We survey and watch large areas of deep sea for a week at a time, far from any support ship. Crewed vessels tie up too many people for this, and small underwater robots carry too little and come home too soon. We need an extra large autonomous underwater vehicle that travels by road and ship in an ordinary container, is craned into the water, and works alone until it returns.

Our missions change. Each vehicle must carry two exchangeable payloads with power and data, and a payload must come out at the quayside without stripping the vehicle. Near the surface it must show a camera and antennas above the waves. At rest, it must still be able to swing its heading and trim its pitch. If power fails or a dry electronics space leaks under water, it must come up by itself. It lives in salt water and is stored on deck in sun and frost.

| Item | Target or limit |
|---|---|
| Volume | 3 vehicles a year |
| Transport | inside a 40 ft ISO container, 12,030 x 2,350 x 2,390 mm; outer fittings may come off |
| Mass in air, with payloads | 10 t at most |
| Depth | 3,000 m |
| Speed | 3 knots cruise, 8 knots sprint |
| Endurance | 168 h at an average 1.6 kW |
| Main supply and charging | 300 V DC |
| Payload | two bays, at least 2,000 litres gross each |
| Camera, running at the surface at up to 3 knots | at least 2.2 m above the deck |
| Antennas | at least 0.9 m above the deck |
| Handling | two-point crane lift at full mass; 5 kN tow |
| Buoyancy | neutral and level in sea water |

---

**What 3,000 m does to the hull**

The sea presses with 1,025 × 9.81 × 3,000 = 30 MPa. My first thought is one large dry hull. At 1.7 m diameter and the stress I allow in 6061-T6, about 0.6 of yield, the wall comes to a tenth of the diameter, 170 mm. That is 2.2 t per metre, or 13 t for six metres of hull, and the limit for everything is 10 t. So the hull floods, and only what must stay dry sits in small cans.

A can of 300 mm outside and 240 mm bore has a hoop stress of 2 × 30 × 150² / (150² − 120²) = 167 MPa. With a 250 mm bore it would be 196 MPa, so the 30 mm wall stays. Where the ends are bored wider for the seals, the spigots of caps and couplers back the wall. Tubes and caps are turned 6061, hard anodised, with two O-rings at each joint. Three screws hold a joint until the sea presses it shut; they lie outside the seals.

**Energy, weight and lift**

168 h × 1.6 kW is 269 kWh. Eighteen 15 kWh packs at 300 V give 270 kWh. I put three packs in each of six long cans, joined by couplers. Eighteen single cans would need 24 more caps of about 12 kg in place of 12 couplers of about 9 kg, some 175 kg more.

A loaded battery can weighs about 460 kg and displaces 219 kg of water, so the vehicle needs foam: 22 blocks, 5.5 m³ at 430 kg/m³, which lift 3.3 t net. The batteries lie low and most of the foam high, which keeps the vehicle upright. A pump shifts water between a tank in the tail and one in the nose to level it.

**A frame that opens downward**

The middle is five modules of 1,200 mm between six ring frames of 20 mm plate. The three central modules hold batteries and electronics; the outer two are the payload bays. Each payload is a welded rack that hangs from four M20 bolts, reached through notches in the side panels, and drops out below once its two plugs are off. Lifting it out upward would mean removing deck, foam and girders first. The price is that a bay has no belly structure: two girders 420 mm deep, with the sills and deck frame, carry the hull across it.

At three vehicles a year I want no dies or moulds for the frame. Rings, girders and bulkheads are laser-cut 5052 plate, drilled in jigs and welded. Tail and nose are separate welded subframes, each fitted out on its own and then joined to the core by its own 24 M12 screws.

The skin only shapes the flow, as water stands on both sides. I choose 10 mm ASA sheet for the middle: flat panels, and corners rolled hot. The double-curved tail and nose and the deck fairing need forming moulds; the sides of tail and nose lean 1.5 degrees so that they release.

**Pushing and steering**

At 8 knots (4.1 m/s) the dynamic pressure is 8.7 kPa. On 2.7 m² of frontal area with a drag coefficient of 0.12, that is 2.8 kN. One large propeller would use less power, but at half the speed its motor needs up to four times the torque of each small one, and its failure leaves the vehicle adrift. I take two opposite-handed 300 mm propellers, 710 mm apart. Each needs about 49 Nm at 1,900 rpm; its direct-drive motor is rated at 50 Nm, with 75 Nm peak. The motors run in oil at sea pressure, so their housings need no pressure walls. The propellers are cast in stainless 316, which leaves only the bore and keyway to cut.

For the tail I compare all-moving fins with fixed fins and flaps. A fin with its flap has 0.42 m² and takes 3.7 kN. If it turned as a whole, its load would wander between a quarter and half of its 780 mm chord: even with the stock midway, that is 3.7 kN × 98 mm = 360 Nm. So each fin is fixed on two 40 mm aluminium spars, and only a 250 mm flap moves. Its torque is 0.145 m² × 8.7 kPa × 0.9 × 0.125 m = 140 Nm.

The bow planes do turn whole. Each takes 3.1 kN, and with the load at mid-chord, 57 mm from the stock, 177 Nm. Fins, flaps and planes are routed from solid HDPE, which is nearly weightless in water.

One servo actuator serves four flaps, two planes and the camera mast: 200 Nm rated, 285 Nm peak, through a 160:1 strain wave gear, with a brake. Its output is a square socket, so the stocks plug in from outside after the skin is on.

Fins do nothing at rest. Two lateral tunnel thrusters, 9.4 m apart, swing the heading, and a vertical one in the tail trims the pitch.

**Above the water**

The camera rides on a 90 mm aluminium tube that folds into a slotted fairing on deck. Lifting it from level takes 4.5 kg × 2.51 m for the camera, 3.6 kg × 1.15 m for the tube and a little for the adapter, about 160 Nm against 200 Nm. A telescopic mast would need guides, a hoist and depth inside the hull where foam and batteries lie. The antennas stand on a fixed aft post; a vane round it swivels with the flow, up to 60 degrees each way.

**Wiring and coming home**

Power for the tail and nose junction boxes runs along the starboard upper corner and data along the port one, outboard of the girders and clear of the bays. Each propeller's cable keeps to its own side. The hotel supply is tapped ahead of the main contactor, so the vehicle starts from cold. A plug on deck opens the contactor's circuit, and its socket takes the charger.

A 69 kg steel weight hangs on a magnet that lets go under water when its 24 V stops. That frees 60 kg of lift, more than the 39 litres that the empty bore of a flooded electronics can would take in.

Every battery, electronics and payload can has a board with a leak sensor. Without it nothing would notice a leak in a payload can, and in the can with the motor inverters only the insulation monitor would. An alarm stops the magnet's 24 V, and so does silence from the board in a payload can or the inverter can.

**Order of work**

The cans, actuators and thrusters are built and tested on the bench. The core takes its side foam, the electronics cans, its middle foam and the battery cans, in that order; the cans slide in from the bow. The subframes are bolted on, and top foam, deck frame and payloads follow, then cables and skin. Fins, planes, propellers and masts go on last, from outside, and come off the same way for service.

**Check against the brief**

- Volume: three a year suits cut plate, turned bar and a few forming moulds.
- Transport: met. Over the propeller nuts it is 11,972 mm long, which leaves only 58 mm in all. It is 1,706 mm wide and 2,040 mm high with the aft mast and planes off. The plane stocks must come out too, as they reach 2,360 mm across.
- Mass: met as modelled, 9 t. With the seventh battery can and its foam it is 9.6 t, which has to be checked by weighing. That leaves 0.4 t for payloads heavier than those drawn; the buyer must give their masses.
- Depth: to be tested. The can wall sits right at my stress limit; every can still needs a pressure test.
- Speed: to be tested. At 8 knots the motors have 1 Nm in hand. 2% more drag uses that up: it must be worked out with masts and tunnels, and the motors enlarged if need be.
- Endurance: missed with cold or aged packs, otherwise to be tested. On paper it is met with 1 kWh to spare, which covers no ageing and no cold. It needs a seventh battery can: 315 kWh covers a loss of 14%, and packs must be replaced before age and cold together take more. With 0.4 m³ more foam the mass comes to 9.6 t, but room for both has to be found. The model that follows has neither, and this holds up its release.
- Supply: met, 300 V for both the main rail and charging.
- Payload: met, 2,200 litres gross for each rack. To drop one, the hull must stand 1.21 m off the quay; that stand isn't in the model yet.
- Camera: height met, its underside is 2.45 m above the deck; holding it at 3 knots is to be tested. With 1.8 m of water over the deck, drag of about 130 N per metre of tube already takes 190 of the actuator's 200 Nm, so the deck must stay near the surface. Bush play lets it move sideways by about 10 mm each way.
- Antennas: met, they start 1.02 m above the deck.
- Handling: to be proof-loaded. A lifting eye takes up to about 50 kN and is rated at 8 t; the open bays are what I watch: their stress in a jerked lift must be worked out first. The towing eye is rated at 1.2 t.
- Buoyancy: to be tested afloat. The pump moves water but takes none in or out, so each payload must be balanced with foam. With no reserve of lift, the vehicle needs way on to hold its masts up. How sea density and foam compression shift its lift by 3,000 m has to be worked out.
- Heading and pitch at rest: thrusters fitted, turning rates to be tested.
- Salt, sun and frost: not shown. Two anodes are fitted, but their life and the skin's heat growth have yet to be worked out, and the trim water needs antifreeze.
- Coming up unaided: to be tested. A payload can has the same bore as an electronics can: flooded, it takes in at most 39 litres, or 40 kg, which leaves 20 of the 60 kg of lift. As silence from a leak sensor also drops the weight, a broken data line ends the mission too.

One more weak spot: at 8 knots a bow plane can load the actuator's small acetal bush with 5.3 kN, 9 MPa. Its wear needs watching. The square socket has less play than this bush, 0.1 against 0.25 mm, so part of the load can also reach the actuator's output bearing. The stock therefore needs a longer bush and a looser socket. With 0.15 friction in its bushes a plane also takes about 220 Nm, over the rated 200: it must shrink or turn less at sprint.

design.py (build123d, millimetres) builds the pieces and their assembly, and ends with product, the parts list, where each made piece names the folder of its shop programs. Its other words: bodies: what moves as one, the first standing still; joins: how the copies of a body hold; joints: a tree, each at 0 in the pose drawn; stops: copies that meet at the end of a range; couples: gears, screws, belts and cables; cables: drawn only; order: each copy with the way it comes from, and how far; show: about six seconds of the product at work; yearly: how many are made in a year; spec: the ratings, loads, sizes and flows of such a product; drives: what moves each axis; tools: tool points with their payload; balances: it walks, flies, swims or balances. Part 1 of 4:

FILE: design.py
"""An extra large autonomous underwater vehicle: a flooded aluminium frame with pressure cans and foam inside a screwed skin."""

import functools
import math
from collections import namedtuple

from build123d import *


# ---------------------------------------------------------------- sizes
# x runs forward from the propellers' aft faces; y and z are measured from the hull's axis, starboard at -y.
LENGTH, HALF, CORNER = 11950, 850, 470
SKIN, SEAM = 10, 1
TAIL_WALL, NOSE_WALL, BEDDING = 11, 7, 0.2  # the formed shells, and the sealant between them and the frame
INSIDE = HALF - SKIN
MODULE, CORE_X = 1200, 3720
SEAMS = [CORE_X + MODULE * i for i in range(6)]
BAYS, CORES, NOSE_X = (SEAMS[0], SEAMS[4]), SEAMS[1:4], SEAMS[5]
PANEL_HALF, FLAT_HALF, PANEL_ROW, CORNER_ROW = 345, HALF - CORNER, 325, 365
SCREW_END, BAY_SCREW_END, POST_PITCH = 30, 60, 110
BAY_GAP, NOTCH = 12, 115

LEAN = 1.5  # the sides of tail and nose lean in, to leave their moulds
TAIL_END, TAIL_START, TAIL_SEAMS = 280, 3600, (950, 2300)
TAIL_WIDTH, TAIL_HEIGHT, TAIL_CORNER = (853, 468, 0.2), (HALF, 120, 0.67), (CORNER, 76, 0.75)  # full size, size at the end, ease
NOSE_POWER, CAP_X, CAP_FLAT, CAP_STEP = 2.2, 11450, 12, 0.5
TRANSOM_X, TRANSOM_FACE, TRANSOM_EDGE = 175, (446, 93, 60), 45
TRANSOM_SCREWS = [(y, z) for y in (-75, 75) for z in (-35, 35)]
SIDE_ROW, KEEL_ROW, CHEEK_ROW = 30, 200, 330
TAIL_SIDE_SCREWS, TAIL_KEEL_SCREWS = (480, 780, 1010, 1500, 1850, 2250, 2350, 2950, 3550, 3650), (1450, 2250, 2350, 2850)
CHEEK_SCREWS, NOSE_SIDE_SCREWS, NOSE_KEEL_SCREWS = (9790, 10030), (10300, 10900, 11400, 11475), (10450, 11050, 11475)
COVER, COVER_GAP = 4, 0.15  # covers lie on the skin and are not let into it
INSERT, INSERT_DEPTH = (7, 6), 0.3
PORT_AT, PORT_D, PORT_OPENING = (2760, -275), 320, 240
TAIL_HATCH, TAIL_HATCH_CORNER, TAIL_OPENING, TAIL_DRAIN = (2560, 2830, 320, 630), 40, 200, (1145, 0, 90)
NOSE_HATCH, NOSE_OPENING = (10380, 10780, 100, 550), 300  # its corners are trimmed square

PLATE, SHEET, WEB = 20, 15, 12
GIRDER_Y, GIRDER_Z, GIRDER_HOLE = 600, (355, 775), 130
TRUNK, TRUNK_HOLE, GROMMET = (715, 470), 80, (70, 92, 4)  # grommet: bore, flange and its thickness
DECK_SCREW_Y, BULKHEAD_RING = 150, 740
MOTOR_PLATE_X, FIN_BULKHEAD_X, TAIL_BULKHEAD_X, TAIL_ROOT_X = 300, 1075, 2290, CORE_X - 30
NOSE_ROOT_X, BOW_BULKHEAD_X, SONAR_BULKHEAD_X = NOSE_X + 10, 10075, 11500
STRINGER = 90
STRUT, GIRDER_BOLTS = 110, [(550, 750), (550, 690), (650, 630), (650, 410)]  # the girders run on into tail and nose, bolted beside their ends
LIFT_BLOCK, LIFT_X, LIFT_SEAT = (80, 120, 130), (TAIL_ROOT_X - 40, NOSE_ROOT_X + PLATE + 40), 830
PAD, PAD_SEAT, PAD_STUD = (60, 60, 30), 14, 28  # deck gear stands on welded pads, so far under the skin's face
CLEAT_X, CLEAT_Z, CLEAT_POST, CLEAT_HEIGHT, HORN = (TAIL_ROOT_X - PAD[0] / 2, NOSE_ROOT_X + PLATE + PAD[0] / 2), 705, 36, 74, (-50, 230, 22)
MODEM, MODEM_AT, TOW_COLLAR, TOW_X, PLUG_AT = 48, (BOW_BULKHEAD_X + PLATE + PAD[0] / 2, -60), 40, 11270, (170, 0)

PAYLOAD_BOLT, PAYLOAD_SOCKET, HANGER = (70, 780), (130, 730), (80, 80, 40)
RACK_END, RACK_TOP, TRAY_Z, TRAY_HALF, TRAY_FOAM_X, SADDLE_X = 18, 345, -150, 650, 450, 850
PAYLOAD_CANS = [(y, -340) for y in (-170, 170)]
# The foam makes the vehicle neutral and level in sea water, with 40 l shared between its two trim tanks
TOP_FOAM, SIDE_FOAM, CORE_FOAM, TRIM_FOAM, FOAM_DENSITY = (1160, 570, 390), (1060, 630, 335), (1120, 970, 455), (500, 950, 300), 0.43
RAIL, RAIL_Y, RAIL_TOP = (80, 15), 160, -70
TOP_FOAM_Z, FOAM_SCREW, TRIM_FOAM_Z = 395, 300, 330
SIDE_FOAM_SCREWS = [(-250, -143), (250, 143)]

CAN_D, CAN_BORE, CAN_SEAL, CAN_PILOT, CAN_TUBE = 300, 240, 248, 252, 970
CAN_FLANGE, CAN_SPIGOT, CAN_COLLAR, CAN_BOLT, CAN_PORT = 25, 55, 30, 75, 95
CAN_SCREW_Z, CAN_LAND, CAN_GROOVES, CAN_GROOVE = 13, 24, (30, 42), 6.5
CAN_BOARD, CAN_BOARD_SCREW, CAN_BOSS, CAN_RECESS = 130, 58, 8, 104
CAN_VENT = Vector(0, CAN_PORT)  # the relief valve, between two connectors
CAN_PLUG, CAN_OUTLETS = (0, 40), [(x, -30) for x in (-28, -14, 0, 14, 28)]
BATTERIES = [(y, z) for z in (-560, -240) for y in (-320, 0, 320)]
ELECTRONICS = [(y, 90) for y in (-320, 0, 320)]
TANK_Z, UNIT, UNIT_PITCH, CHASSIS = -380, (200, 140, 110), 240, (780, 170, 5, 45, -75)  # chassis: length, width, sheet, flange, level
CHASSIS_BEND, ANODE = 8, (220, 100, 35)
JUNCTION, PUMP, SONAR, UNIT_SCREW, PLUG = (300, 200, 120), (260, 140, 160), (260, 120, 150), 70, (26, 30)
FACE_PLUGS, SIDE_PLUGS, PUMP_PLUGS = [(y, z) for y in (-105, 0, 105) for z in (-40, 40)], (-60, -20, 20, 60), (-80, 0, 80)
SHELF, SHELF_SCREW, WEIGHT, WEIGHT_Z, RELEASE, LOG = (BOW_BULKHEAD_X - NOSE_ROOT_X - PLATE, 300), 55, (240, 195), -846, (150, 60), (180, 170)
WEIGHT_AT, LOG_AT, PUMP_AT = BOW_BULKHEAD_X - SHELF[0] / 2, (BOW_BULKHEAD_X + PLATE + SHELF[0] / 2, 230, -810), (-420, -380)

SERVO_D, SERVO_NOSE_D, SERVO_FLAT, SERVO_BORE, SERVO_BOLTS = 144, 170, 75, 110, 64
SERVO_NOSE, SERVO_REAR, SERVO_END, SERVO_RATIO = -50, -190, -232, 160
GEAR_Z, GEAR_END, STATOR_Z, CARRIER_Z, BRAKE_Z, SERVO_BOARD_Z = -84, -104, -124, -164, -179, -214
RING_RAMP = (2, 3)  # the cone that leads an O-ring into its bore: wider by, length
SERVO_MOUNT = [(y, z) for y in (-22, 22) for z in (-14, -38)]
FLEX_BOLTS, GEAR_PINS, BRAKE_BOLTS, SERVO_BOARD, SERVO_BOARD_SCREW = 20, 49, 29, 92, 41
SERVO_PORT, OIL_PORT = (0, 18), (0, -29)
ENCODER_LEAD, STATOR_LEAD = -47, 41  # where the leads pass, along Y
SERVO_RECESS, MOTOR_PLUG, BRAKE_PLUG, ENCODER_PLUG = 70, (34, 19.5), (-18, -34), (0, -33)
STOCK, SQUARE, SQUARE_PLAY, SOCKET, STOCK_FOOT = 30, 24, 0.1, 30, -50.5
BUSH, BUSH_FLANGE, BUSH_PLAY = (38, 20), (42, 4), 0.25  # acetal swells in water and shrinks in the cold

FIN_ANGLES, HINGE_X, FIN_SERVO_R = (45, 135, 225, 315), 1000, 365
FIN_ROOT, FIN_TIP, TIP_PLATE = (440, 1742), (1127, 1369), 8  # radius and leading edge
FIN_BACK, FIN_SEAT_X = 1029, 1380
FIN_FOOT = [(FIN_BACK, 492), (1440, 631), (1594, 716)]  # two cuts that blunt the root's feather edge
FLAP_CHORD, FLAP_ROOT, FLAP_NOSE, FLAP_EDGE = 250, 545, 26, 4
FLAP_PINS, FLAP_SOCKET, FLAP_PIVOT = range(575, 776, 40), 250, (20, 24)
SPAR_X, SPAR, SPAR_SEAT, SPAR_BLOCK, TIP_SCREWS = (1150, 1280), 40, 465, (60, 60, 240), (1075, 1215)
BOW_X, BOW_Z, BOW_SERVO_Y, BOW_STOCK, BOW_CARRIER, BOW_STOCK_END = 10000, 70, 600, 50, (765, 825), 1180
PLANE_ROOT, PLANE_TIP, PLANE_EDGE, PLANE_SCREWS = (856, 165, 85), (1750, 125, 66), -260, (1040, 1100, 1160)  # span, leading edge, thickness

MOTOR_Y, MOTOR_X, MOTOR_D, MOTOR_BORE, MOTOR_FLANGE, MOTOR_BOLTS = 355, 288, 150, 132, 190, 85
MOTOR_LENGTH, MOTOR_END, MOTOR_STATOR, MOTOR_PORT = 300, -345, (-245, -55), 50
CONE_TIP, CONE_LENGTH, CONE_SCREW_Z, TAIL_SCREW_Z, RETAINER_BOLTS = 72, 229, -21, -288, 36
PROP_Z, PROP_HUB, PROP_LENGTH, PROP_BORE, PROP_PITCH = 232, 62, 56, 18, 210
PROP_BLADE = [(24, 13, 16), (42, 22, 12), (60, 34, 9), (80, 42, 7), (100, 45, 6), (120, 40, 5), (135, 30, 4), (145, 17, 3), (150, 6, 2.6)]  # radius, half width, thickness
TUNNEL, TUNNEL_WALL, PIPE_WALL, TUNNEL_PLAY, LIP, LIP_BORE, LIP_SCREWS = 280, 8, 10.7, 0.6, 336, 256, 154
VERTICAL_TUNNEL, AFT_TUNNEL, BOW_TUNNEL = (700, 0, 180), (1770, -260, 600), (11200, -250, 430)  # x, z, half length
POD, POD_LENGTH, STRUT_RING, GLUE_LINE, TUNNEL_PITCH = 80, 150, 60, 0.2, 120
TUNNEL_BLADE = [(20, 12, 14), (40, 22, 11), (65, 36, 8), (90, 46, 6), (110, 48, 5), (126, 40, 4)]

MAST_X, POST, POST_WALL, POST_FOOT, POST_TOP = 3470, (60, 100), 5, 825, 1860
POST_FLANGE, POST_FLANGE_X, POST_SCREWS = 246, -25, [(x, y) for x in (-50, 0) for y in (-104, 104)]  # outside the plinth, so that the mast comes off whole
FOIL_NOSE, WRAP, WRAP_GAP, RIB = 85, 3, 0.2, 10
PLINTH, VANE, HEAD = (520, 895), (430, 910, 1300), (470, 1720, 1875)  # tail behind the post, heights
VANE_ANGLE, VANE_SWING, COLLAR, LUG = -50, 60, 130, (70, 10)  # lug: radius, half angle
CREST = [(-300, 0), (80, 0), (80, 35), (-130, 220), (-300, 220)]
ANTENNAS = [(-255, 34, 190), (-178, 52, 125), (-100, 52, 125), (-8, 46, 75)]  # x, diameter, height
BEACON_X, MAST_CAMERA_AT, POST_LEAD_Z = -325, (12, 34), 1790

DORSAL = (4270, 4720, 7980, 8470)  # foot and top of each slope
DORSAL_HALF, DORSAL_TOP, DORSAL_EDGE, DORSAL_LEAN, DORSAL_WALL, DORSAL_SLOT, DORSAL_SEAM = 230, 1190, 125, 3, 5, 110, 7960
FOOT, FOOT_BOLTS, FOOT_SCREWS = (100, 25, 135), (-160, -115, 115, 160), (25, 120)  # foot: inner edge, sole, height
FEET = [x + SCREW_END for x in CORES] + [DORSAL_SEAM - 40, DORSAL_SEAM + 40]
PIVOT_X, PIVOT_Y, MAST_RISE, MAST_TUBE, MAST_SPAN = 4760, -76, 150, (90, 2), (-50, 2350)
PIVOT_Z, CRANK_Y, CLAMPS_X = HALF + SHEET + SERVO_FLAT, -80, (-40, 130)
MAST_BASE, MAST_BASE_SCREWS = (240, -135, 165), [(x, y) for x in (-105, 105) for y in (-10, 140)]
MAST_LEAD_X = PIVOT_X - 200
REST_X, REST_SCREW, CAMERA = FEET[1], 75, (180, 300)

PITCH = {3: 0.5, 4: 0.7, 5: 0.8, 6: 1, 8: 1.25, 10: 1.5, 12: 1.75, 16: 2, 20: 2.5, 24: 3, 36: 4}
CLEARANCE = {3: 3.4, 4: 4.5, 5: 5.5, 6: 6.6, 8: 9, 10: 11, 12: 13.5, 20: 22}
Key = namedtuple("Key", "shaft width length seat way")  # DIN 6885 A, with the depths of its seat in the shaft and its way in the hub
PROP_KEY, ROTOR_KEY = Key(PROP_BORE, 6, 40, 3.5, 2.8), Key(12, 4, 12, 2.5, 1.8)
KEY_PLAY, CIRCLIP = 0.05, (11.5, 1.1)  # the groove of DIN 471 for a shaft of 12
SUNK_HEAD, SUNK_DEPTH, DOWEL_GRIP = 2.24, 0.2, 0.03
X, Y, Z = Vector(1, 0, 0), Vector(0, 1, 0), Vector(0, 0, 1)
LOW = (Align.CENTER, Align.CENTER, Align.MIN)


# ---------------------------------------------------------------- features
Bore = namedtuple("Bore", "at along d depth tap tap_depth pitch sink ream", defaults=(0, 0, 0, 0, 0))


def clear(at, along, m, thick, sunk=False):
    """A clearance hole for an M screw, countersunk for ISO 10642 if asked."""
    return Bore(Vector(at), Vector(along), CLEARANCE[m], thick + m / 2 + 1, sink=round(SUNK_HEAD * m + 2 * SUNK_DEPTH, 2) * sunk)


def tapped(at, along, m, length, pitch=0):
    """A tapped hole, drilled three pitches deeper than its thread."""
    pitch = pitch or PITCH[m]
    return Bore(Vector(at), Vector(along), round(m - pitch + 0.01, 1), length + 3 * pitch, m, length, pitch)


def through(at, along, m, thick, pitch=0):
    return tapped(at, along, m, thick + 2 * (pitch or PITCH[m]), pitch)


def drilled(at, along, d, depth):
    return Bore(Vector(at), Vector(along), d, depth)


def reamed(at, along, d, depth):
    return Bore(Vector(at), Vector(along), round(d - 0.3, 1), depth, ream=d)


def dowelled(at, along, d, depth):
    """A hole that is reamed under size, to grip a dowel."""
    return reamed(at, along, d, depth)._replace(ream=d - DOWEL_GRIP)


def spun(points):
    """The solid that a half section of (radius, z) points gives about Z."""
    return Solid.revolve(Face(Wire.make_polygon([(r, 0, z) for r, z in points])), 360, Axis.Z)


def drill(holes):
    """Cuts the holes from the piece that is being built."""
    cutters = []
    for h in holes:
        r, mouth = (h.ream or h.d) / 2, (h.tap or h.ream or h.d) / 2
        points = [(h.sink / 2, -2), (h.sink / 2, 0), (mouth, h.sink / 2 - mouth)] if h.sink else [(mouth, -2)]
        points += [(mouth, h.tap_depth), (r, h.tap_depth)] if h.tap else []
        cutters.append(spun([(0, -2), *points, (r, h.depth), (0, h.depth + 0.6 * r)]).moved(Location(Plane(h.at, z_dir=h.along))))
    if cutters:
        add(cutters, mode=Mode.SUBTRACT)


def finished(builder, holes=(), **features):
    """The built piece, with the features that its programs are written from."""
    piece = builder.part
    piece.holes = list(holes)
    for key, value in features.items():
        setattr(piece, key, value)
    return piece


def plate(outline, thick, holes=()):
    with BuildPart() as part:
        extrude(outline, amount=thick, dir=Z)
        drill(holes)
    return finished(part, holes, outline=outline, thick=thick)


def bar(w, h, length, holes=()):
    """A length of rectangular bar along Z."""
    with BuildPart() as part:
        Box(w, h, length, align=LOW)
        drill(holes)
    return finished(part, holes, stock=dict(type="rect", w=w, h=h), ends=(0, length))


def pipe(d, wall, start, end, holes=()):
    with BuildPart() as part:
        with BuildSketch(Plane.XY.offset(start)):
            Circle(d / 2)
            Circle(d / 2 - wall, mode=Mode.SUBTRACT)
        extrude(amount=end - start)
        drill(holes)
    return finished(part, holes, stock=dict(type="tube", d=d, wall=wall), ends=(start, end))


def steps(rows, inside=False, lead=0.5):
    """A turned contour from rows (diameter, from z, to z[, diameter at the end]), z rising, with a lead-in chamfer on each outer corner."""
    out, way = [], -1 if inside else 1
    for i, (d, z0, z1, *taper) in enumerate(rows):
        r0, r1 = d / 2, (taper[0] if taper else d) / 2
        before = (rows[i - 1][3] if len(rows[i - 1]) > 3 else rows[i - 1][0]) / 2 if i else r0 - way * 9
        after = rows[i + 1][0] / 2 if i + 1 < len(rows) else r1 - way * 9
        c0, c1 = (min(lead, way * (r - other)) if r and not taper else 0 for r, other in ((r0, before), (r1, after)))
        out += [(r0 - way * c0, z0), (r0, z0 + c0)] if c0 > 0 else [(r0, z0)]
        out += [(r1, z1 - c1), (r1 - way * c1, z1)] if c1 > 0 else [(r1, z1)]
    return [p for i, p in enumerate(out) if not i or math.dist(p, out[i - 1]) > 1e-6]


def turned(outer, inner=(), grooves=(), threads=(), holes=(), cuts=(), lead=0.5):
    """A piece turned about Z. grooves: (root diameter, from, to[, inside]); threads: (male, diameter, pitch, from, to); cuts: milled or broached rooms."""
    low, high = outer[0][1], outer[-1][2]
    outside, inside = steps(outer, lead=lead), steps(inner, True, lead) if inner else [(0, low), (0, high)]
    with BuildPart() as part:
        with BuildSketch(Plane.XZ):
            Polygon(*outside, *inside[::-1], align=None)
            for d, z0, z1, *within in grooves:
                with Locations((d / 2, z0)):
                    Rectangle(6 if within else 200, z1 - z0, align=(Align.MAX if within else Align.MIN, Align.MIN), mode=Mode.SUBTRACT)
        revolve(axis=Axis.Z)
        if cuts:
            add(list(cuts), mode=Mode.SUBTRACT)
        drill(holes)
    return finished(part, holes, outside=outside, inside=inside, grooves=list(grooves), threads=list(threads))


def ring(bore, d, low, high):
    return turned([(d, low, high)], [(bore, low, high)], lead=min(0.3, (d - bore) / 6))


def block(x0, x1, y0, y1, z0, z1):
    return Solid.make_box(abs(x1 - x0), abs(y1 - y0), abs(z1 - z0), Plane((min(x0, x1), min(y0, y1), min(z0, z1))))


def rod(d, start, along, length):
    return Solid.make_cylinder(d / 2, length, Plane(start, z_dir=along))


def make_key(key):
    with BuildPart() as part:
        with BuildSketch(Plane.YZ):
            SlotOverall(key.length, key.width, rotation=90)
        extrude(amount=key.width)
    return part.part


def key_place(key, z):
    return Pos(key.shaft / 2 - key.seat, 0, z)


def keyed_shaft(key, places, outer, **features):
    """A turned shaft with a keyseat at each place."""
    piece = turned(outer, cuts=[key_place(key, z) * make_key(key) for z in places], **features)
    piece.key, piece.keyseats = key, places
    return piece


def keyway(key, low, high):
    half = (key.width + KEY_PLAY) / 2
    return block(0, key.shaft / 2 + key.way, -half, half, low, high)


def circle_of(radius, count, start=0, z=0):
    return [Vector(radius, 0, z).rotate(Axis.Z, start + 360 * i / count) for i in range(count)]


def radial(d, z, count=4, start=0):
    return [(p, Vector(-p.X, -p.Y).normalized()) for p in circle_of(d / 2, count, start, z)]


def spread(first, last, count):
    return [first + (last - first) * i / (count - 1) for i in range(count)]


def facing(at, z_dir, x_dir=None):
    return Location(Plane(origin=at, x_dir=x_dir, z_dir=z_dir))


def across(x):
    """Where a plate lies across the hull: its X along y, its Y upward, its underside at x."""
    return facing((x, 0, 0), X, Y)


def way_of(place, direction):
    return Vector((place * Pos(direction)).position) - place.position


def pierced(w, h, r=0, centre=(0, 0), rounds=(), windows=(), edge=None):
    """A plate's outline: a rectangle, or the given edge, less round holes (x, y, d) and windows (x, y, w, h)."""
    with BuildSketch() as sketch:
        with Locations(centre):
            add(edge) if edge else RectangleRounded(w, h, r) if r else Rectangle(w, h)
        for x, y, d in rounds:
            with Locations((x, y)):
                Circle(d / 2, mode=Mode.SUBTRACT)
        for x, y, a, b, *corner in windows:
            with Locations((x, y)):
                RectangleRounded(a, b, corner[0] if corner else min(a, b) / 4, mode=Mode.SUBTRACT)
    return sketch.sketch


# ---------------------------------------------------------------- the hull's lines
def lines(x):
    """Half width, half height and corner radius of the tail or the nose at x."""
    if x < NOSE_X - MODULE:
        u = max(0, (TAIL_START - x) / (TAIL_START - TAIL_END))
        return [full - (full - end) * u * u * (1 + ease * (1 - u)) for full, end, ease in (TAIL_WIDTH, TAIL_HEIGHT, TAIL_CORNER)]
    size = (1 - (max(0, x - NOSE_X) / (LENGTH - NOSE_X)) ** NOSE_POWER) ** (1 / NOSE_POWER)
    v = max(0, x - NOSE_X) / (CAP_X - NOSE_X)
    round_ = v**4 * (5 - 4 * v) if v < 1 else 1
    return [HALF * size + (TAIL_WIDTH[0] - HALF) * (1 - round_), HALF * size, (HALF * size - CAP_FLAT) * round_ + CORNER * size * (1 - round_)]


def wall_at(x):
    return TAIL_WALL if x < NOSE_X - MODULE else NOSE_WALL


def lining(x):
    """How far inside the skin's outer face the frame of the tail or the nose lies."""
    return wall_at(x) + BEDDING


def station(x, inset=0.0):
    """The section at x, so far inside the skin's outer face: half width, half height, corner radius, and the corner's centre."""
    slope, cos = math.tan(math.radians(LEAN)), math.cos(math.radians(LEAN))
    reach = lambda w, h, r: (w, h, (w + (h - r) * (1 - slope) - r / cos) / math.sqrt(2) + r)
    here, aft, fore = (reach(*lines(x + step)) for step in (0, -1, 1))
    w, h, diagonal = (v - inset * math.hypot(1, (b - a) / 2) for v, a, b in zip(here, aft, fore))
    r = (w + h * (1 - slope) - diagonal * math.sqrt(2)) / (1 - slope + 1 / cos - math.sqrt(2))
    return w, h, r, w - (h - r) * slope - r / cos, h - r


def side_y(x, z, inset=0.0):
    w, h, r, cy, cz = station(x, inset)
    return w - abs(z) * math.tan(math.radians(LEAN)) if abs(z) < cz + r * math.sin(math.radians(LEAN)) else cy + math.sqrt(r * r - (abs(z) - cz) ** 2)


def top_z(x, y, inset=0.0):
    w, h, r, cy, cz = station(x, inset)
    return h if abs(y) < cy else cz + math.sqrt(r * r - (abs(y) - cy) ** 2)


def on_side(x, z, side=1, inset=0.0, level=False):
    """A point of the flank, and the way into the hull there."""
    rise = 0 if level else side_y(x, z + 0.5) - side_y(x, z - 0.5)
    return Vector(x, side * side_y(x, z, inset), z), Vector(side_y(x + 0.5, z) - side_y(x - 0.5, z), -side, rise).normalized()


def on_top(x, y, inset=0.0):
    return Vector(x, y, top_z(x, y, inset)), Vector(top_z(x + 0.5, y) - top_z(x - 0.5, y), top_z(x, y + 0.5) - top_z(x, y - 0.5), -1).normalized()


def arch(x, inset, foot):
    """The upper half of a section, from the port flank at height foot over to starboard."""
    w, h, r, cy, cz = station(x, inset)
    arc = lambda side, angle: Vector(x, side * (cy + r * math.cos(math.radians(angle))), cz + r * math.sin(math.radians(angle)))
    low = lambda side: Vector(x, side * (w - foot * math.tan(math.radians(LEAN))), foot)
    return [Edge.make_line(low(1), arc(1, LEAN)), Edge.make_three_point_arc(arc(1, LEAN), arc(1, 45), arc(1, 90)), Edge.make_line(arc(1, 90), arc(-1, 90)),
            Edge.make_three_point_arc(arc(-1, 90), arc(-1, 45), arc(-1, LEAN)), Edge.make_line(arc(-1, LEAN), low(-1))]


def hull(x0, x1, inset=0.0, foot=-20, wall=0, ruled=False, step=110):
    """The upper half of the hull from x0 to x1: solid, or a shell of that wall."""
    wires = []
    for x in spread(x0, x1, max(2, round((x1 - x0) / step) + 1)):
        outer = arch(x, inset, foot)
        inner = arch(x, inset + wall, foot) if wall else []
        ends = [(outer[-1] @ 1, inner[-1] @ 1), (inner[0] @ 0, outer[0] @ 0)] if wall else [(outer[-1] @ 1, outer[0] @ 0)]
        wires.append(Wire([*outer, Edge.make_line(*ends[0]), *inner[::-1], *(Edge.make_line(*e) for e in ends[1:])]))
    return Solid.make_loft(wires, ruled)


def hull_section(*places):
    """A bulkhead's edge: a millimetre inside the skin at the narrowest of those places."""
    x = min(places, key=lambda x: station(x)[1])
    upper = [Plane.YZ.offset(x).to_local_coords(edge) for edge in arch(x, lining(x) + 1, 0)]
    return Face(Wire([*upper, *(edge.rotate(Axis.Z, 180) for edge in upper)]))


def flipped(holes):
    """Holes of the lower half, as they lie in a shell that is built the right way up."""
    return [h._replace(at=h.at.rotate(Axis.X, 180), along=h.along.rotate(Axis.X, 180)) for h in holes]


# ---------------------------------------------------------------- skin
def side_fixes(x0, x1, places, row=SIDE_ROW, inset=0.0):
    return [on_side(x, row, side, inset, level=True) for x in places if x0 < x < x1 for side in (1, -1)]


def shell_fixes(x0, x1):
    """The screws of an upper half shell, each as its place on the skin and its way in."""
    inset = -CAP_STEP * (x0 >= CAP_X)
    return (side_fixes(x0, x1, TAIL_SIDE_SCREWS + NOSE_SIDE_SCREWS, inset=inset) + side_fixes(x0, x1, CHEEK_SCREWS, CHEEK_ROW)
            + [on_top(x, y) for x in TAIL_KEEL_SCREWS if x0 < x < x1 for y in (KEEL_ROW, -KEEL_ROW)] + [on_top(x, 0, inset) for x in NOSE_KEEL_SCREWS if x0 < x < x1])


def round_fixes(x, z, radius, count, side, inset):
    return [on_side(x + p.X, z + p.Y, side, inset) for p in circle_of(radius, count, 180 / count)]


def hatch_fixes(hatch, side, inset):
    x0, x1, z0, z1 = hatch
    return [on_side(x, z, side, inset) for x in (x0 + 22, x1 - 22) for z in (z0 + 20, z1 - 20)]


def lip_fixes(tunnel, side, inset):
    x, z, _ = tunnel
    return round_fixes(x, z, LIP_SCREWS, 6, side, inset) if side else [on_top(x + p.X, p.Y, inset) for p in circle_of(LIP_SCREWS, 6, 30)]


OVER = -COVER_GAP - COVER  # the outer face of a cover, as an inset


def cover_threads(fixes):
    """The tail's wall is tapped; the nose's is too thin, and takes inserts."""
    return [through(at - way * OVER, way, 5, TAIL_WALL) if at.X < NOSE_X else drilled(at - way * OVER, way, INSERT[0], NOSE_WALL + 3) for at, way in fixes]


def side_opening(x, z, d, side):
    """A hole sawn across the hull, through one flank."""
    start = side_y(x, 0) + 60
    return drilled((x, side * start, z), Y * -side, d, start - 300)


def top_opening(x, y, d):
    return drilled((x, y, top_z(x, 0) + 60), -Z, d, 160)


def shell(x0, x1, holes=()):
    holes = [*holes, *(clear(at, way, 8, wall_at(x0), True) for at, way in shell_fixes(x0, x1))]
    with BuildPart() as part:
        add(hull(x0 + SEAM, x1 - SEAM, foot=SEAM, wall=wall_at(x0)))
        drill(holes)
    return finished(part, holes, ends=(x0, x1))


SHELLS = dict(tip=(TAIL_END, TAIL_SEAMS[0]), fin=TAIL_SEAMS, root=(TAIL_SEAMS[1], TAIL_START), band=(TAIL_START, CORE_X), nose=(NOSE_X, CAP_X))


def tunnel_openings(tunnel):
    return flipped([h for side in (1, -1) for h in (side_opening(*tunnel[:2], TUNNEL + 2, side), *cover_threads(lip_fixes(tunnel, side, OVER)))])


def hatch_openings(hatch, d):
    x0, x1, z0, z1 = hatch
    return [h for side in (1, -1) for h in (side_opening((x0 + x1) / 2, (z0 + z1) / 2, d, side), *cover_threads(hatch_fixes(hatch, side, OVER)))]


def fin_openings():
    ways = [Y.rotate(Axis.X, angle) for angle in FIN_ANGLES[:2]]
    return [drilled(X * x + way * 700, -way, d + 6, 320) for way in ways for x, d in ((HINGE_X, STOCK), *((x, SPAR) for x in SPAR_X))]


def cleat_fixes(x):
    return [(at, Vector(0, way.Y, way.Z).normalized()) for at, way in (on_side(x, CLEAT_Z, side) for side in (1, -1))]


def modem_fix():
    return on_top(*MODEM_AT)[0], -Z


def gear_openings(d, fixes):
    return [drilled(at - way * 5, way, d + 4, 35) for at, way in fixes]


def make_tip_shell():
    return shell(*SHELLS["tip"], [top_opening(VERTICAL_TUNNEL[0], 0, TUNNEL + 2), *cover_threads(lip_fixes(VERTICAL_TUNNEL, 0, OVER))])


def make_upper_fin_shell():
    return shell(*SHELLS["fin"], fin_openings())


def make_lower_fin_shell():
    return shell(*SHELLS["fin"], [*fin_openings(), *tunnel_openings(AFT_TUNNEL), top_opening(*TAIL_DRAIN)])


def make_upper_tail_shell():
    return shell(*SHELLS["root"], [top_opening(MAST_X + POST_FLANGE_X, 0, POST_FLANGE + 4), *hatch_openings(TAIL_HATCH, TAIL_OPENING)])


def make_lower_tail_shell():
    return shell(*SHELLS["root"], flipped([h for side in (1, -1) for h in (side_opening(*PORT_AT, PORT_OPENING, side), *cover_threads(round_fixes(*PORT_AT, PORT_D / 2 - 16, 8, side, OVER)))]))


def make_upper_band():
    return shell(*SHELLS["band"], [top_opening(LIFT_X[0], 0, 80), *gear_openings(CLEAT_POST, cleat_fixes(CLEAT_X[0]))])


def make_lower_band():
    return shell(*SHELLS["band"])


def make_upper_nose_shell():
    holes = [top_opening(LIFT_X[1], 0, 80), *gear_openings(CLEAT_POST, cleat_fixes(CLEAT_X[1])), *gear_openings(TOW_COLLAR, [on_top(TOW_X, 0)]), *gear_openings(MODEM, [modem_fix()])]
    return shell(*SHELLS["nose"], holes + hatch_openings(NOSE_HATCH, NOSE_OPENING) + [side_opening(BOW_X, BOW_Z, 124, side) for side in (1, -1)])


def make_lower_nose_shell():
    return shell(*SHELLS["nose"], [top_opening(WEIGHT_AT, 0, WEIGHT[0] + 10), top_opening(LOG_AT[0], -LOG_AT[1], LOG[0] + 20), *tunnel_openings(BOW_TUNNEL)])


def cap_line(start, inset, count=14):
    """Points (x, radius) of the nose cap's profile, from x = start to the tip."""
    first = math.asin(((start - NOSE_X) / (LENGTH - NOSE_X)) ** (NOSE_POWER / 2))
    at = lambda t: Vector(NOSE_X + (LENGTH - NOSE_X) * math.sin(t) ** (2 / NOSE_POWER), HALF * abs(math.cos(t)) ** (2 / NOSE_POWER))
    points = [at(t) + (at(t + 1e-4) - at(t - 1e-4)).normalized().cross(Z) * (inset - CAP_STEP) for t in spread(first, math.pi / 2, count)[:-1]]
    return [*points, Vector(LENGTH + CAP_STEP - inset, 0)]


def cap_fixes():
    upper = shell_fixes(CAP_X, LENGTH)
    return upper + [(at.rotate(Axis.X, 180), way.rotate(Axis.X, 180)) for at, way in upper]


def make_nose_cap():
    holes = [clear(at, way, 8, NOSE_WALL, True) for at, way in cap_fixes()]
    outer, inner = cap_line(CAP_X - 40, 0), cap_line(CAP_X - 40, NOSE_WALL + CAP_STEP)
    with BuildPart() as part:
        with BuildSketch():
            with BuildLine():
                for points in (outer, inner):
                    Spline(*points, tangents=[(points[1] - points[0]).rotate(Axis.Z, 1.3), -Y])
                Line(outer[0], inner[0])
                Line(outer[-1], inner[-1])
            make_face()
        revolve(axis=Axis.X)
        split(bisect_by=Plane.YZ.offset(CAP_X + SEAM))
        drill(holes)
    return finished(part, holes)


def transom_body(inset, fore=TAIL_END + 30):
    """The blunt end between the two propeller cones."""
    face, back = TRANSOM_FACE, lines(TAIL_END)
    grown = [(b - a) / (TAIL_END - TRANSOM_X) for a, b in zip(face, back)]
    with BuildPart() as part:
        for x in (TRANSOM_X + inset, fore):
            w, h, r = (a + g * (x - TRANSOM_X) - inset * math.hypot(1, g) for a, g in zip(face, grown))
            with BuildSketch(Plane.YZ.offset(x)):
                RectangleRounded(2 * w, 2 * h, r)
        loft(ruled=True)
        fillet(part.faces().sort_by(Axis.X)[0].edges(), TRANSOM_EDGE - inset)
    return part.part


def make_transom():
    holes = [drilled((TRANSOM_X, y, 0), X, MOTOR_D + 2, 90) for y in (MOTOR_Y, -MOTOR_Y)] + [clear((TRANSOM_X, y, z), X, 8, SKIN, True) for y, z in TRANSOM_SCREWS]
    outer, inner = transom_body(0), transom_body(SKIN - BEDDING, TAIL_END + 40)
    with BuildPart() as part:
        add(outer)
        add(inner, mode=Mode.SUBTRACT)
        split(bisect_by=Plane.YZ.offset(TAIL_END - SEAM), keep=Keep.BOTTOM)
        drill(holes)
    return finished(part, holes)


def flank(x0, x1, inset, low):
    body = hull(x0 - 30, x1 + 30, inset, step=80)
    return body.rotate(Axis.X, 180) if low else body


def cover(shape, x0, x1, low, fixes):
    """A cover that lies on the skin, cut to the given prism."""
    holes = [clear(at, way, 5, COVER, True) for at, way in fixes]
    with BuildPart() as part:
        add(shape)
        add(flank(x0, x1, OVER, low), mode=Mode.INTERSECT)
        add(flank(x0, x1, -COVER_GAP, low), mode=Mode.SUBTRACT)
        drill(holes)
    return finished(part, holes)


def make_round_cover(side):
    x, z = PORT_AT
    return cover(rod(PORT_D, (x, side * 400, z), Y * side, 500), x - PORT_D / 2, x + PORT_D / 2, True, round_fixes(x, z, PORT_D / 2 - 16, 8, side, OVER))


def make_hatch(hatch, side, corner=0):
    x0, x1, z0, z1 = hatch
    room = block(x0, x1, side * 300, side * 900, z0, z1)
    return cover(room.fillet(corner, room.edges().filter_by(Axis.Y)) if corner else room, x0, x1, False, hatch_fixes(hatch, side, OVER))


def make_lip(tunnel, side):
    """The mouth of a tunnel: a flange on the skin, a sleeve through it and a spigot in the tube."""
    x, z, half = tunnel
    out, centre = Y * side if side else Z, Vector(x, 0, z)
    holes = [clear(at, way, 5, COVER, True) for at, way in lip_fixes(tunnel, side, OVER)]
    with BuildPart() as part:
        add(rod(LIP, centre + out * half, out, 400))
        add(flank(x - LIP / 2, x + LIP / 2, -COVER_GAP, bool(side)), mode=Mode.SUBTRACT)
        add(rod(TUNNEL, centre + out * half, out, 400))
        add(flank(x - LIP / 2, x + LIP / 2, OVER, bool(side)), mode=Mode.INTERSECT)
        add(rod(TUNNEL - 2 * TUNNEL_WALL - TUNNEL_PLAY, centre + out * (half - 25), out, 25))
        add(rod(LIP_BORE, centre + out * (half - 30), out, 500), mode=Mode.SUBTRACT)
        drill(holes)
    return finished(part, holes)


def row(count, end=SCREW_END):
    return spread(end, MODULE - end, count)


SIDE_SCREWS = [(x, y) for x in row(9) for y in (PANEL_ROW, -PANEL_ROW)] + [(x, POST_PITCH * i) for x in row(2) for i in range(-2, 3)]
DECK_SCREWS = [(x, y) for x in row(3) for y in (PANEL_ROW, -PANEL_ROW)]
BAY_SIDE_SCREWS = [(x, -PANEL_ROW) for x in row(5, BAY_SCREW_END)] + [(x, PANEL_ROW) for x in row(5, BAY_SCREW_END)[1:-1]]
BAY_BELLY_SCREWS = [(x, y) for x in row(3, BAY_SCREW_END) for y in (PANEL_ROW, -PANEL_ROW)]
DRAINS = [(x, y, 50) for x in row(4, 240) for y in (-200, 200)]
FAIRING_BOLTS = [(x, y) for x in FEET for y in FOOT_BOLTS] + [(REST_X, y) for y in (REST_SCREW, -REST_SCREW)]
NOTCHES = [(x, PANEL_HALF, 2 * NOTCH, 2 * NOTCH, 8) for x in (BAY_GAP, MODULE - BAY_GAP)]


def panel(screws, gap=SEAM, holes=(), **openings):
    outline = pierced(MODULE - 2 * gap, 2 * (PANEL_HALF - SEAM), centre=(MODULE / 2, 0), **openings)
    return plate(outline, SKIN, [*(clear((x, y, SKIN), -Z, 8, SKIN, True) for x, y in screws), *holes])


def make_side_panel():
    return panel(SIDE_SCREWS)


def make_belly_panel():
    return panel(DECK_SCREWS, rounds=DRAINS)


def make_deck_panel():
    """One panel serves the three places under the fairing. Its vent and its spare holes let the air out as the hull floods."""
    return panel(DECK_SCREWS, holes=[clear((x, y, SKIN), -Z, 8, SKIN) for x, y in sorted({((x - CORE_X) % MODULE, y) for x, y in FAIRING_BOLTS})], rounds=[(MODULE / 4, 0, 50)])


def make_mast_deck_panel():
    holes = [clear((PIVOT_X - CORE_X + x, y, SKIN), -Z, 10, SKIN) for x, y in MAST_BASE_SCREWS]
    return panel(DECK_SCREWS, holes=holes, rounds=[(MAST_LEAD_X - CORE_X, 0, 70), (*PLUG_AT, 40)])


def make_fore_deck_panel():
    return panel(DECK_SCREWS)


def make_bay_side_panel():
    return panel(BAY_SIDE_SCREWS, BAY_GAP, windows=NOTCHES)


def make_bay_belly_panel():
    return panel(BAY_BELLY_SCREWS, BAY_GAP, rounds=DRAINS)


def corner_fixes(end):
    return [(Vector(x, CORNER_ROW, HALF), -Z) for x in row(3, end)] + [(Vector(x, HALF, CORNER_ROW), -Y) for x in row(5, end)]


def make_corner_panel(gap=SEAM, end=SCREW_END):
    holes = [clear(at, way, 8, SKIN, True) for at, way in corner_fixes(end)]
    with BuildPart() as part:
        with BuildSketch(Plane.YZ.offset(gap)):
            RectangleRounded(2 * HALF, 2 * HALF, CORNER)
            RectangleRounded(2 * INSIDE, 2 * INSIDE, CORNER - SKIN, mode=Mode.SUBTRACT)
            with Locations((PANEL_HALF + SEAM, PANEL_HALF + SEAM)):
                Rectangle(HALF, HALF, align=Align.MIN, mode=Mode.INTERSECT)
        extrude(amount=MODULE - 2 * gap)
        drill(holes)
    return finished(part, holes, ends=(gap, MODULE - gap))


# ---------------------------------------------------------------- core frame
TRUNK_HOLES = [(side * TRUNK[0], TRUNK[1], TRUNK_HOLE) for side in (1, -1)]
DECK_SEAT = (0, INSIDE - SHEET + 50, 2 * FLAT_HALF + 12, 100, 5)
DECK_THREADS = [tapped((y, INSIDE - SHEET, PLATE / 2), -Y, 8, 20) for y in (DECK_SCREW_Y, -DECK_SCREW_Y)]
RING_BOLTS = [Vector(BULKHEAD_RING, y).rotate(Axis.Z, turn) for turn in (0, 90, 180, 270) for y in (-300, -100, 100, 300)]
CORNER_BOLTS = [Vector(side * y, z) for y, z in GIRDER_BOLTS for side in (1, -1)]
BULKHEAD_BOLTS = RING_BOLTS + CORNER_BOLTS
RING_WINDOWS = [(0, 560, 900, 330), *((side * 660, -20, 180, 560) for side in (1, -1))]


def can_bolts(y, z):
    return [Vector(y, z) + p for p in circle_of(CAN_BOLT, 4, 45)]


def can_seats(places, sunk=False):
    return [clear(p, Z, 12, PLATE, sunk) for y, z in places for p in can_bolts(y, z)]


def core_ring(passing=(), bolted=(), windows=()):
    rounds = TRUNK_HOLES + [(y, z, CAN_D + 1) for y, z in passing]
    return plate(pierced(2 * INSIDE - 2, 2 * INSIDE - 2, CORNER - SKIN, rounds=rounds, windows=[DECK_SEAT, *RING_WINDOWS, *windows]), PLATE, DECK_THREADS + can_seats(bolted, True))


def make_battery_ring():
    return core_ring(bolted=BATTERIES, windows=[(0, 130, 900, 360)])


def make_saddle_ring():
    return core_ring(BATTERIES, windows=[(0, 150, 900, 320)])


def make_electronics_ring():
    return core_ring(BATTERIES, ELECTRONICS)


def make_entry_ring():
    return core_ring(BATTERIES + ELECTRONICS)


def make_end_ring():
    outline = pierced(0, 0, edge=hull_section(CORE_X), rounds=TRUNK_HOLES + [(y, z, CAN_D + 6) for y, z in BATTERIES[:3]], windows=[DECK_SEAT, (0, 0, 1160, 1300, 300)])
    return plate(outline, PLATE, [clear(p + Z * PLATE, -Z, 12, PLATE, True) for p in BULKHEAD_BOLTS])


BETWEEN = MODULE - PLATE  # the clear length from ring to ring


def make_girder():
    low, high = GIRDER_Z
    rounds = [(x, high - 130, GIRDER_HOLE) for x in row(6, 120)] + [(x, low + 110, GIRDER_HOLE) for x in (130, 490, 710, 1070)]
    outline = pierced(BETWEEN, high - low, centre=(MODULE / 2, (low + high) / 2), rounds=rounds)
    return plate(outline, WEB, [clear((x, TOP_FOAM_Z + 85, 0), Z, 12, WEB) for x in row(2, FOAM_SCREW)])


def braced(length, low, high, post=50, rail=70, brace=70):
    """A frame of two rails and two posts with a diagonal brace."""
    with BuildSketch() as window:
        Rectangle(length - 2 * post, high - low - 2 * rail)
        Rectangle(2 * length, brace, rotation=math.degrees(math.atan2(high - low - 2 * rail, length - 2 * post)), mode=Mode.SUBTRACT)
        fillet(window.vertices(), 20)
    with BuildSketch() as sketch:
        with Locations((MODULE / 2, (low + high) / 2)):
            Rectangle(length, high - low)
            add(window.sketch, mode=Mode.SUBTRACT)
    return sketch.sketch


def skin_threads(places):
    return [through((x, y, SHEET), -Z, 8, SHEET) for x, y in places]


def make_truss():
    holes = skin_threads(SIDE_SCREWS + [(x, y) for x in row(5) for y in (CORNER_ROW, -CORNER_ROW)])
    return plate(braced(BETWEEN, -FLAT_HALF, FLAT_HALF), SHEET, holes + [clear((MODULE / 2 + x, y, SHEET), -Z, 10, SHEET, True) for x, y in SIDE_FOAM_SCREWS])


def make_sill():
    """The shelf over a bay that the payload hangs from."""
    inner = GIRDER_Y + WEB / 2
    outline = pierced(BETWEEN, INSIDE - inner, centre=(MODULE / 2, (INSIDE + inner) / 2), rounds=[(x, 710, 100) for x in row(4, 300)])
    holes = [tapped((x, INSIDE, PLATE / 2), -Y, 8, 19) for x in row(5)] + [clear((x, PAYLOAD_BOLT[1], 0), Z, 20, PLATE) for x in row(2, PAYLOAD_BOLT[0])]
    return plate(outline, PLATE, holes + [through((x, PAYLOAD_SOCKET[1], 0), Z, 24, PLATE, 1.5) for x in row(2, PAYLOAD_SOCKET[0])])


def make_thread_pad():
    return bar(*PAD, [through((0, 0, 0), Z, 20, PAD[2])])


def make_foam_rail():
    return bar(*RAIL, BETWEEN, [clear((0, -RAIL[1] / 2, x - PLATE / 2), Y, 12, RAIL[1]) for x in row(2, FOAM_SCREW)])


def make_deck_frame():
    bars = [(CORE_X, CORE_X + PLUG_AT[0]), (PIVOT_X - 90, SEAMS[1]), *((x, x) for x in SEAMS[2:4]), FEET[-2:], *((x, x) for x in SEAMS[4:])]
    spans = [(aft[1] + 50, fore[0] - 50) for aft, fore in zip(bars, bars[1:])]
    outline = pierced(5 * MODULE - SEAM, 2 * FLAT_HALF, centre=((CORE_X + NOSE_X) / 2, 0), windows=[((a + b) / 2, 0, b - a, 600, 60) for a, b in spans])
    holes = skin_threads([(seam + x, side * y) for seam in SEAMS[:5] for x in row(3) for y in (PANEL_ROW, CORNER_ROW) for side in (1, -1)] + FAIRING_BOLTS)
    holes.append(through((CORE_X + PLUG_AT[0], PLUG_AT[1], SHEET), -Z, 20, SHEET, 1.5))
    holes += [clear((x, y, SHEET), -Z, 8, SHEET, True) for x in SEAMS[1:5] for y in (DECK_SCREW_Y, -DECK_SCREW_Y)]
    return plate(outline, SHEET, holes + [through((PIVOT_X + x, y, SHEET), -Z, 10, SHEET) for x, y in MAST_BASE_SCREWS])


# ---------------------------------------------------------------- payload racks
RACK = MODULE - 2 * (RACK_END + WEB)  # the clear length between a rack's end plates


def rack_end(rounds=(), holes=()):
    with BuildSketch() as edge:
        RectangleRounded(2 * INSIDE - 2, 2 * INSIDE - 2, CORNER - SKIN)
        with Locations((0, RACK_TOP)):
            Rectangle(4 * HALF, HALF, align=(Align.CENTER, Align.MIN), mode=Mode.SUBTRACT)
    windows = [(0, 90, 1380, 340), (0, -650, 900, 170), *((side * 560, -340, 300, 260) for side in (1, -1))]
    return plate(pierced(0, 0, edge=edge.sketch, rounds=rounds, windows=windows), WEB, holes)


def make_rack_back():
    return rack_end(holes=[clear(p, Z, 12, WEB, True) for y, z in PAYLOAD_CANS for p in can_bolts(y, z)])


def make_rack_front():
    return rack_end([(y, z, CAN_D + 6) for y, z in PAYLOAD_CANS])


def make_rack_side():
    outline = pierced(0, 0, edge=braced(RACK, -FLAT_HALF, RACK_TOP, post=160), windows=NOTCHES)
    return plate(outline, SHEET, skin_threads(BAY_SIDE_SCREWS + [(x, -CORNER_ROW) for x in row(5, BAY_SCREW_END)]))


def make_rack_keel():
    return plate(braced(RACK, -FLAT_HALF, FLAT_HALF), SHEET, skin_threads(BAY_BELLY_SCREWS + [(x, y) for x in row(3, BAY_SCREW_END) for y in (CORNER_ROW, -CORNER_ROW)]))


def make_tray():
    outline = pierced(RACK, 2 * TRAY_HALF, centre=(MODULE / 2, 0), windows=[(x, 0, 190, 1000, 70) for x in (190, 730, 1040)])
    return plate(outline, WEB, [clear((TRAY_FOAM_X, y, 0), Z, 12, WEB) for y in (FOAM_SCREW, -FOAM_SCREW)])


def make_can_saddle():
    return plate(pierced(740, 380, centre=(0, TRAY_Z - 190), rounds=[(y, z, CAN_D + 1) for y, z in PAYLOAD_CANS]), WEB)


def make_hanger():
    return bar(*HANGER, [clear((PAYLOAD_BOLT[0] - RACK_END - WEB - HANGER[0] / 2, 0, 0), Z, 20, HANGER[2])])


# ---------------------------------------------------------------- tail and nose subframes
def pair_of(y, z, pitch, m, thick=PLATE, back=False):
    """Two clearance holes through a bulkhead, for a unit on its fore face or, with back, on its aft face."""
    return [clear((y + side * pitch, z, thick * back), Z * (-1 if back else 1), m, thick) for side in (1, -1)]


ANODE_THREADS = [through((y, TRIM_FOAM_Z, 0), Z, 10, PLATE) for y in (UNIT_SCREW, -UNIT_SCREW)]


def make_root_bulkhead(x):
    """Where a subframe bolts to the core. It carries a trim tank, foam, two cleats and a lifting eye, with a web under the eye."""
    windows = [(0, 30, 1240, 300), (0, 570, 60, 110), *(window for side in (1, -1) for window in ((side * 290, 575, 320, 150), (side * 420, -400, 380, 400)))]
    holes = [through(p, Z, 12, PLATE) for p in BULKHEAD_BOLTS] + can_seats([(0, TANK_Z)]) + pair_of(0, TRIM_FOAM_Z, FOAM_SCREW, 12)
    return plate(pierced(0, 0, edge=hull_section(x, x + PLATE), rounds=TRUNK_HOLES, windows=windows), PLATE, holes)


def make_tail_bulkhead():
    x = TAIL_BULKHEAD_X
    windows = [(0, -380, 800, 300), *((side * 460, 0, 380, 340) for side in (1, -1))]
    holes = pair_of(0, TRIM_FOAM_Z, FOAM_SCREW, 12) + pair_of(0, 0, UNIT_SCREW, 10, back=True) + ANODE_THREADS
    return plate(pierced(0, 0, edge=hull_section(x, x + PLATE), windows=windows), PLATE, holes)


def fin_servo(angle):
    return Rot(angle, 0, 0) * facing((HINGE_X, FIN_SERVO_R, 0), Y, X)


def bow_servo(side):
    return facing((BOW_X, side * BOW_SERVO_Y, BOW_Z), Y * side, X)


def servo_bolts(places):
    points = [(place * Pos(0, y, z)).position for place in places for y, z in SERVO_MOUNT]
    return [clear((p.Y, p.Z, 0), Z, 10, PLATE) for p in points]


def make_fin_bulkhead():
    x = FIN_BULKHEAD_X
    outline = pierced(0, 0, edge=hull_section(x, x + PLATE), rounds=[(0, 0, 380), (MOTOR_Y + 30, 0, 170), (-MOTOR_Y - 30, 0, 170)])
    return plate(outline, PLATE, servo_bolts(map(fin_servo, FIN_ANGLES)))


def make_motor_plate():
    x = MOTOR_PLATE_X
    outline = pierced(0, 0, edge=hull_section(x, x + PLATE), rounds=[(y, 0, MOTOR_D + 0.6) for y in (MOTOR_Y, -MOTOR_Y)])
    return plate(outline, PLATE, [through(p + X * y, Z, 8, PLATE) for y in (MOTOR_Y, -MOTOR_Y) for p in circle_of(MOTOR_BOLTS, 4, 45)])


def make_transom_block():
    return bar(180, 100, MOTOR_PLATE_X - TRANSOM_X - SKIN, [tapped((y, z, 0), Z, 8, 19) for y, z in TRANSOM_SCREWS])


def make_bow_bulkhead():
    x = BOW_BULKHEAD_X
    windows = [(0, 580, 900, 180), (430, -330, 380, 360), *((side * 340, 30, 260, 260) for side in (1, -1))]
    holes = servo_bolts(map(bow_servo, (1, -1))) + pair_of(0, 0, UNIT_SCREW, 10) + pair_of(*PUMP_AT, UNIT_SCREW, 10) + ANODE_THREADS
    return plate(pierced(0, 0, edge=hull_section(x, x + PLATE), rounds=[(0, TANK_Z, CAN_D + 1)], windows=windows), PLATE, holes)

def make_sonar_bulkhead():
    with BuildSketch() as edge:
        Circle(math.floor(station(SONAR_BULKHEAD_X + PLATE, NOSE_WALL + 2)[1]))
    rounds = [(p.X, p.Y, 260) for p in circle_of(310, 4, 45)]
    return plate(pierced(0, 0, edge=edge.sketch, rounds=rounds), PLATE, pair_of(0, 0, UNIT_SCREW, 10))


def stringer(x0, x1, edge, fixes, depth=STRINGER, pads=()):
    """A perforated strip between two bulkheads, its edge cut to the hull's line. Its screws and the pads let into it are (place on the skin, way in)."""
    places = spread(x0, x1, 2 * math.ceil((x1 - x0) / 260) + 1)
    with BuildSketch() as sketch:
        with BuildLine():
            for drop in (0, depth):
                for three in zip(places[::2], places[1::2], places[2::2]):
                    a, b, c = (Vector(x, edge(x) - drop) for x in three)
                    ThreePointArc(a, b, c) if abs((a + c - b * 2).Y) > 0.04 else Line(a, c)
            for x in (x0, x1):
                Line((x, edge(x)), (x, edge(x) - depth))
        make_face()
        for x in places[1:-1] if depth >= STRINGER else ():
            if all(abs(x - at.X) > room for some, room in ((fixes, 45), (pads, 90)) for at, _ in some):
                with Locations((x, edge(x) - depth / 2)):
                    Circle(depth / 4.5, mode=Mode.SUBTRACT)
        for at, way in pads:
            with Locations((at.X, at.Y)):
                Rectangle(2 * (PAD_SEAT + PAD[2]), PAD[0] + 0.4, rotation=math.degrees(math.atan2(way.Y, way.X)), mode=Mode.SUBTRACT)
    return plate(sketch.sketch, PLATE, [tapped(at + way * (wall_at(x0) - 0.3), way, 8, 29 - wall_at(x0)) for at, way in fixes])


def make_side_stringer(x0, x1, row_z=SIDE_ROW, places=TAIL_SIDE_SCREWS + NOSE_SIDE_SCREWS, depth=STRINGER):
    fixes = [on_side(x, row_z, 1, -CAP_STEP * (x > CAP_X), level=True) for x in places if x0 < x < x1]
    return stringer(x0, x1, lambda x: side_y(x, row_z + PLATE / 2, lining(x)), [(Vector(at.X, at.Y, PLATE / 2), way) for at, way in fixes], depth)


def make_keel_stringer(x0, x1, row_y=KEEL_ROW, pads=()):
    laid = lambda at, way: (Vector(at.X, at.Z, PLATE / 2), Vector(way.X, way.Z, 0))
    fixes = [laid(*on_top(x, row_y, -CAP_STEP * (x > CAP_X))) for x in TAIL_KEEL_SCREWS + NOSE_KEEL_SCREWS if x0 < x < x1]
    return stringer(x0, x1, lambda x: top_z(x, row_y + PLATE / 2, lining(x)), fixes, pads=[laid(*on_top(x, row_y)) for x in pads])


TIP_SPAN, FIN_SPAN, ROOT_SPAN = (MOTOR_PLATE_X + PLATE, FIN_BULKHEAD_X), (FIN_BULKHEAD_X + PLATE, TAIL_BULKHEAD_X), (TAIL_BULKHEAD_X + PLATE, TAIL_ROOT_X)
CHEEK_SPAN, NOSE_SPAN = (NOSE_ROOT_X + PLATE, BOW_BULKHEAD_X), (BOW_BULKHEAD_X + PLATE, SONAR_BULKHEAD_X)


def girder_top(x):
    return math.floor(top_z(x, GIRDER_Y + WEB / 2, lining(x) + 5))


def make_tail_girder():
    """It carries a bay's girder on to the tail bulkhead, with a strut down to that bulkhead's foot."""
    (aft, fore), low = ROOT_SPAN, GIRDER_Z[0]
    top, peak = girder_top(aft), girder_top(fore)
    with BuildSketch() as window:
        Polygon((aft + STRUT, 1.5 * STRUT - top), (fore - STRUT, low), (aft + STRUT, top - 2 * STRUT), align=None)
        fillet(window.vertices(), 20)
    with BuildSketch() as sketch:
        Polygon((aft, -top), (aft + STRUT, -top), (fore, low - STRUT), (fore, peak), (aft, top), align=None)
        add(window.sketch, mode=Mode.SUBTRACT)
        with Locations(*(Vector(aft, top - STRUT) + Vector(fore - aft, peak - top - STRUT) * share for share in spread(0, 1, 8)[2:-1])):
            Circle(GIRDER_HOLE / 2, mode=Mode.SUBTRACT)
    return plate(sketch.sketch, WEB)


def make_nose_girder():
    """It carries a bay's girder on to the bow bulkhead."""
    (aft, fore), low = CHEEK_SPAN, GIRDER_Z[0]
    with BuildSketch() as sketch:
        Polygon((aft, low), (fore, low), (fore, girder_top(fore)), (aft, girder_top(aft)), align=None)
        with Locations(((aft + fore) / 2, sum(GIRDER_Z) / 2)):
            Circle(GIRDER_HOLE / 2, mode=Mode.SUBTRACT)
    return plate(sketch.sketch, WEB)


def make_spar_block():
    return bar(*SPAR_BLOCK, [drilled((SPAR_BLOCK[0] / 2, 0, x - FIN_SPAN[0]), -X, SPAR + 0.2, SPAR_BLOCK[0] + 10) for x in SPAR_X])


def make_lift_block():
    return bar(*LIFT_BLOCK, [tapped((0, 0, LIFT_BLOCK[2]), -Z, 36, 80)])


MAST_PAD = (160, 50)


def make_mast_pad():
    w, h = MAST_PAD
    middle = KEEL_ROW - PLATE / 2
    return bar(w, h, 2 * middle, [tapped((x, h / 2, middle + y), -Y, 10, 24) for x, y in POST_SCREWS] + [drilled((0, h / 2, middle), -Y, 30, h + 10)])


def make_shelf():
    return plate(pierced(*SHELF, rounds=[(0, 0, 50)]), SHEET, [clear((x, 0, 0), Z, 10, SHEET) for x in (SHELF_SCREW, -SHELF_SCREW)])


BUSH_BOLTS = 49


def make_stock_carrier():
    thick = BOW_CARRIER[1] - BOW_CARRIER[0]
    return bar(2 * SERVO_FLAT, 120, thick, [reamed((0, 0, thick), -Z, 70, thick + 25)] + [tapped(p, -Z, 6, 16) for p in circle_of(BUSH_BOLTS, 4, 45, thick)])


def pad_screw(d, seat, top, holes):
    """A round bar whose shoulder is screwed down on a pad."""
    return turned([(20, seat - PAD_STUD, seat), (d, seat, top)], grooves=[(16.5, seat - 5, seat)], threads=[(True, 20, PITCH[20], seat - PAD_STUD, seat - 5)], holes=holes, lead=1)


def make_cleat_post():
    """It is cross drilled after a trial tightening, so that the horn points forward."""
    return pad_screw(CLEAT_POST, 0, CLEAT_HEIGHT + CLEAT_POST / 2, [drilled((-CLEAT_POST / 2, 0, CLEAT_HEIGHT), X, HORN[2] + 0.2, CLEAT_POST + 10)])


def make_cleat_horn():
    with BuildPart() as part:
        with BuildSketch(Plane.XY.offset(HORN[0])):
            Circle(HORN[2] / 2)
        extrude(amount=HORN[1] - HORN[0])
    return finished(part, stock=dict(type="round", d=HORN[2]), ends=HORN[:2])


def make_drop_weight():
    return turned([(WEIGHT[0], 0, WEIGHT[1])], lead=3)


# ---------------------------------------------------------------- pressure cans, for 30 MPa
CAN_INSIDE = CAN_FLANGE + CAN_SPIGOT  # the inner face of an end cap


def can_screws(d, start, way):
    """The three screws of a joint, which hold it until the sea presses it shut. They lie outside the seals."""
    return radial(d, start + way * CAN_SCREW_Z, 3, 30 * way)


def spigot(start, way):
    """Rows, grooves and holes of a spigot that starts at a flange's face: a pilot with the screws, then a land with two O-rings."""
    span = lambda a, b: sorted((start + way * a, start + way * b))
    rows = [(CAN_PILOT - 0.1, *span(0, CAN_LAND)), (CAN_SEAL - 0.1, *span(CAN_LAND, CAN_SPIGOT))][::way]
    return rows, [(CAN_BORE, *span(z, z + CAN_GROOVE)) for z in CAN_GROOVES], [tapped(at, inward, 8, 14) for at, inward in can_screws(CAN_PILOT, start, way)]
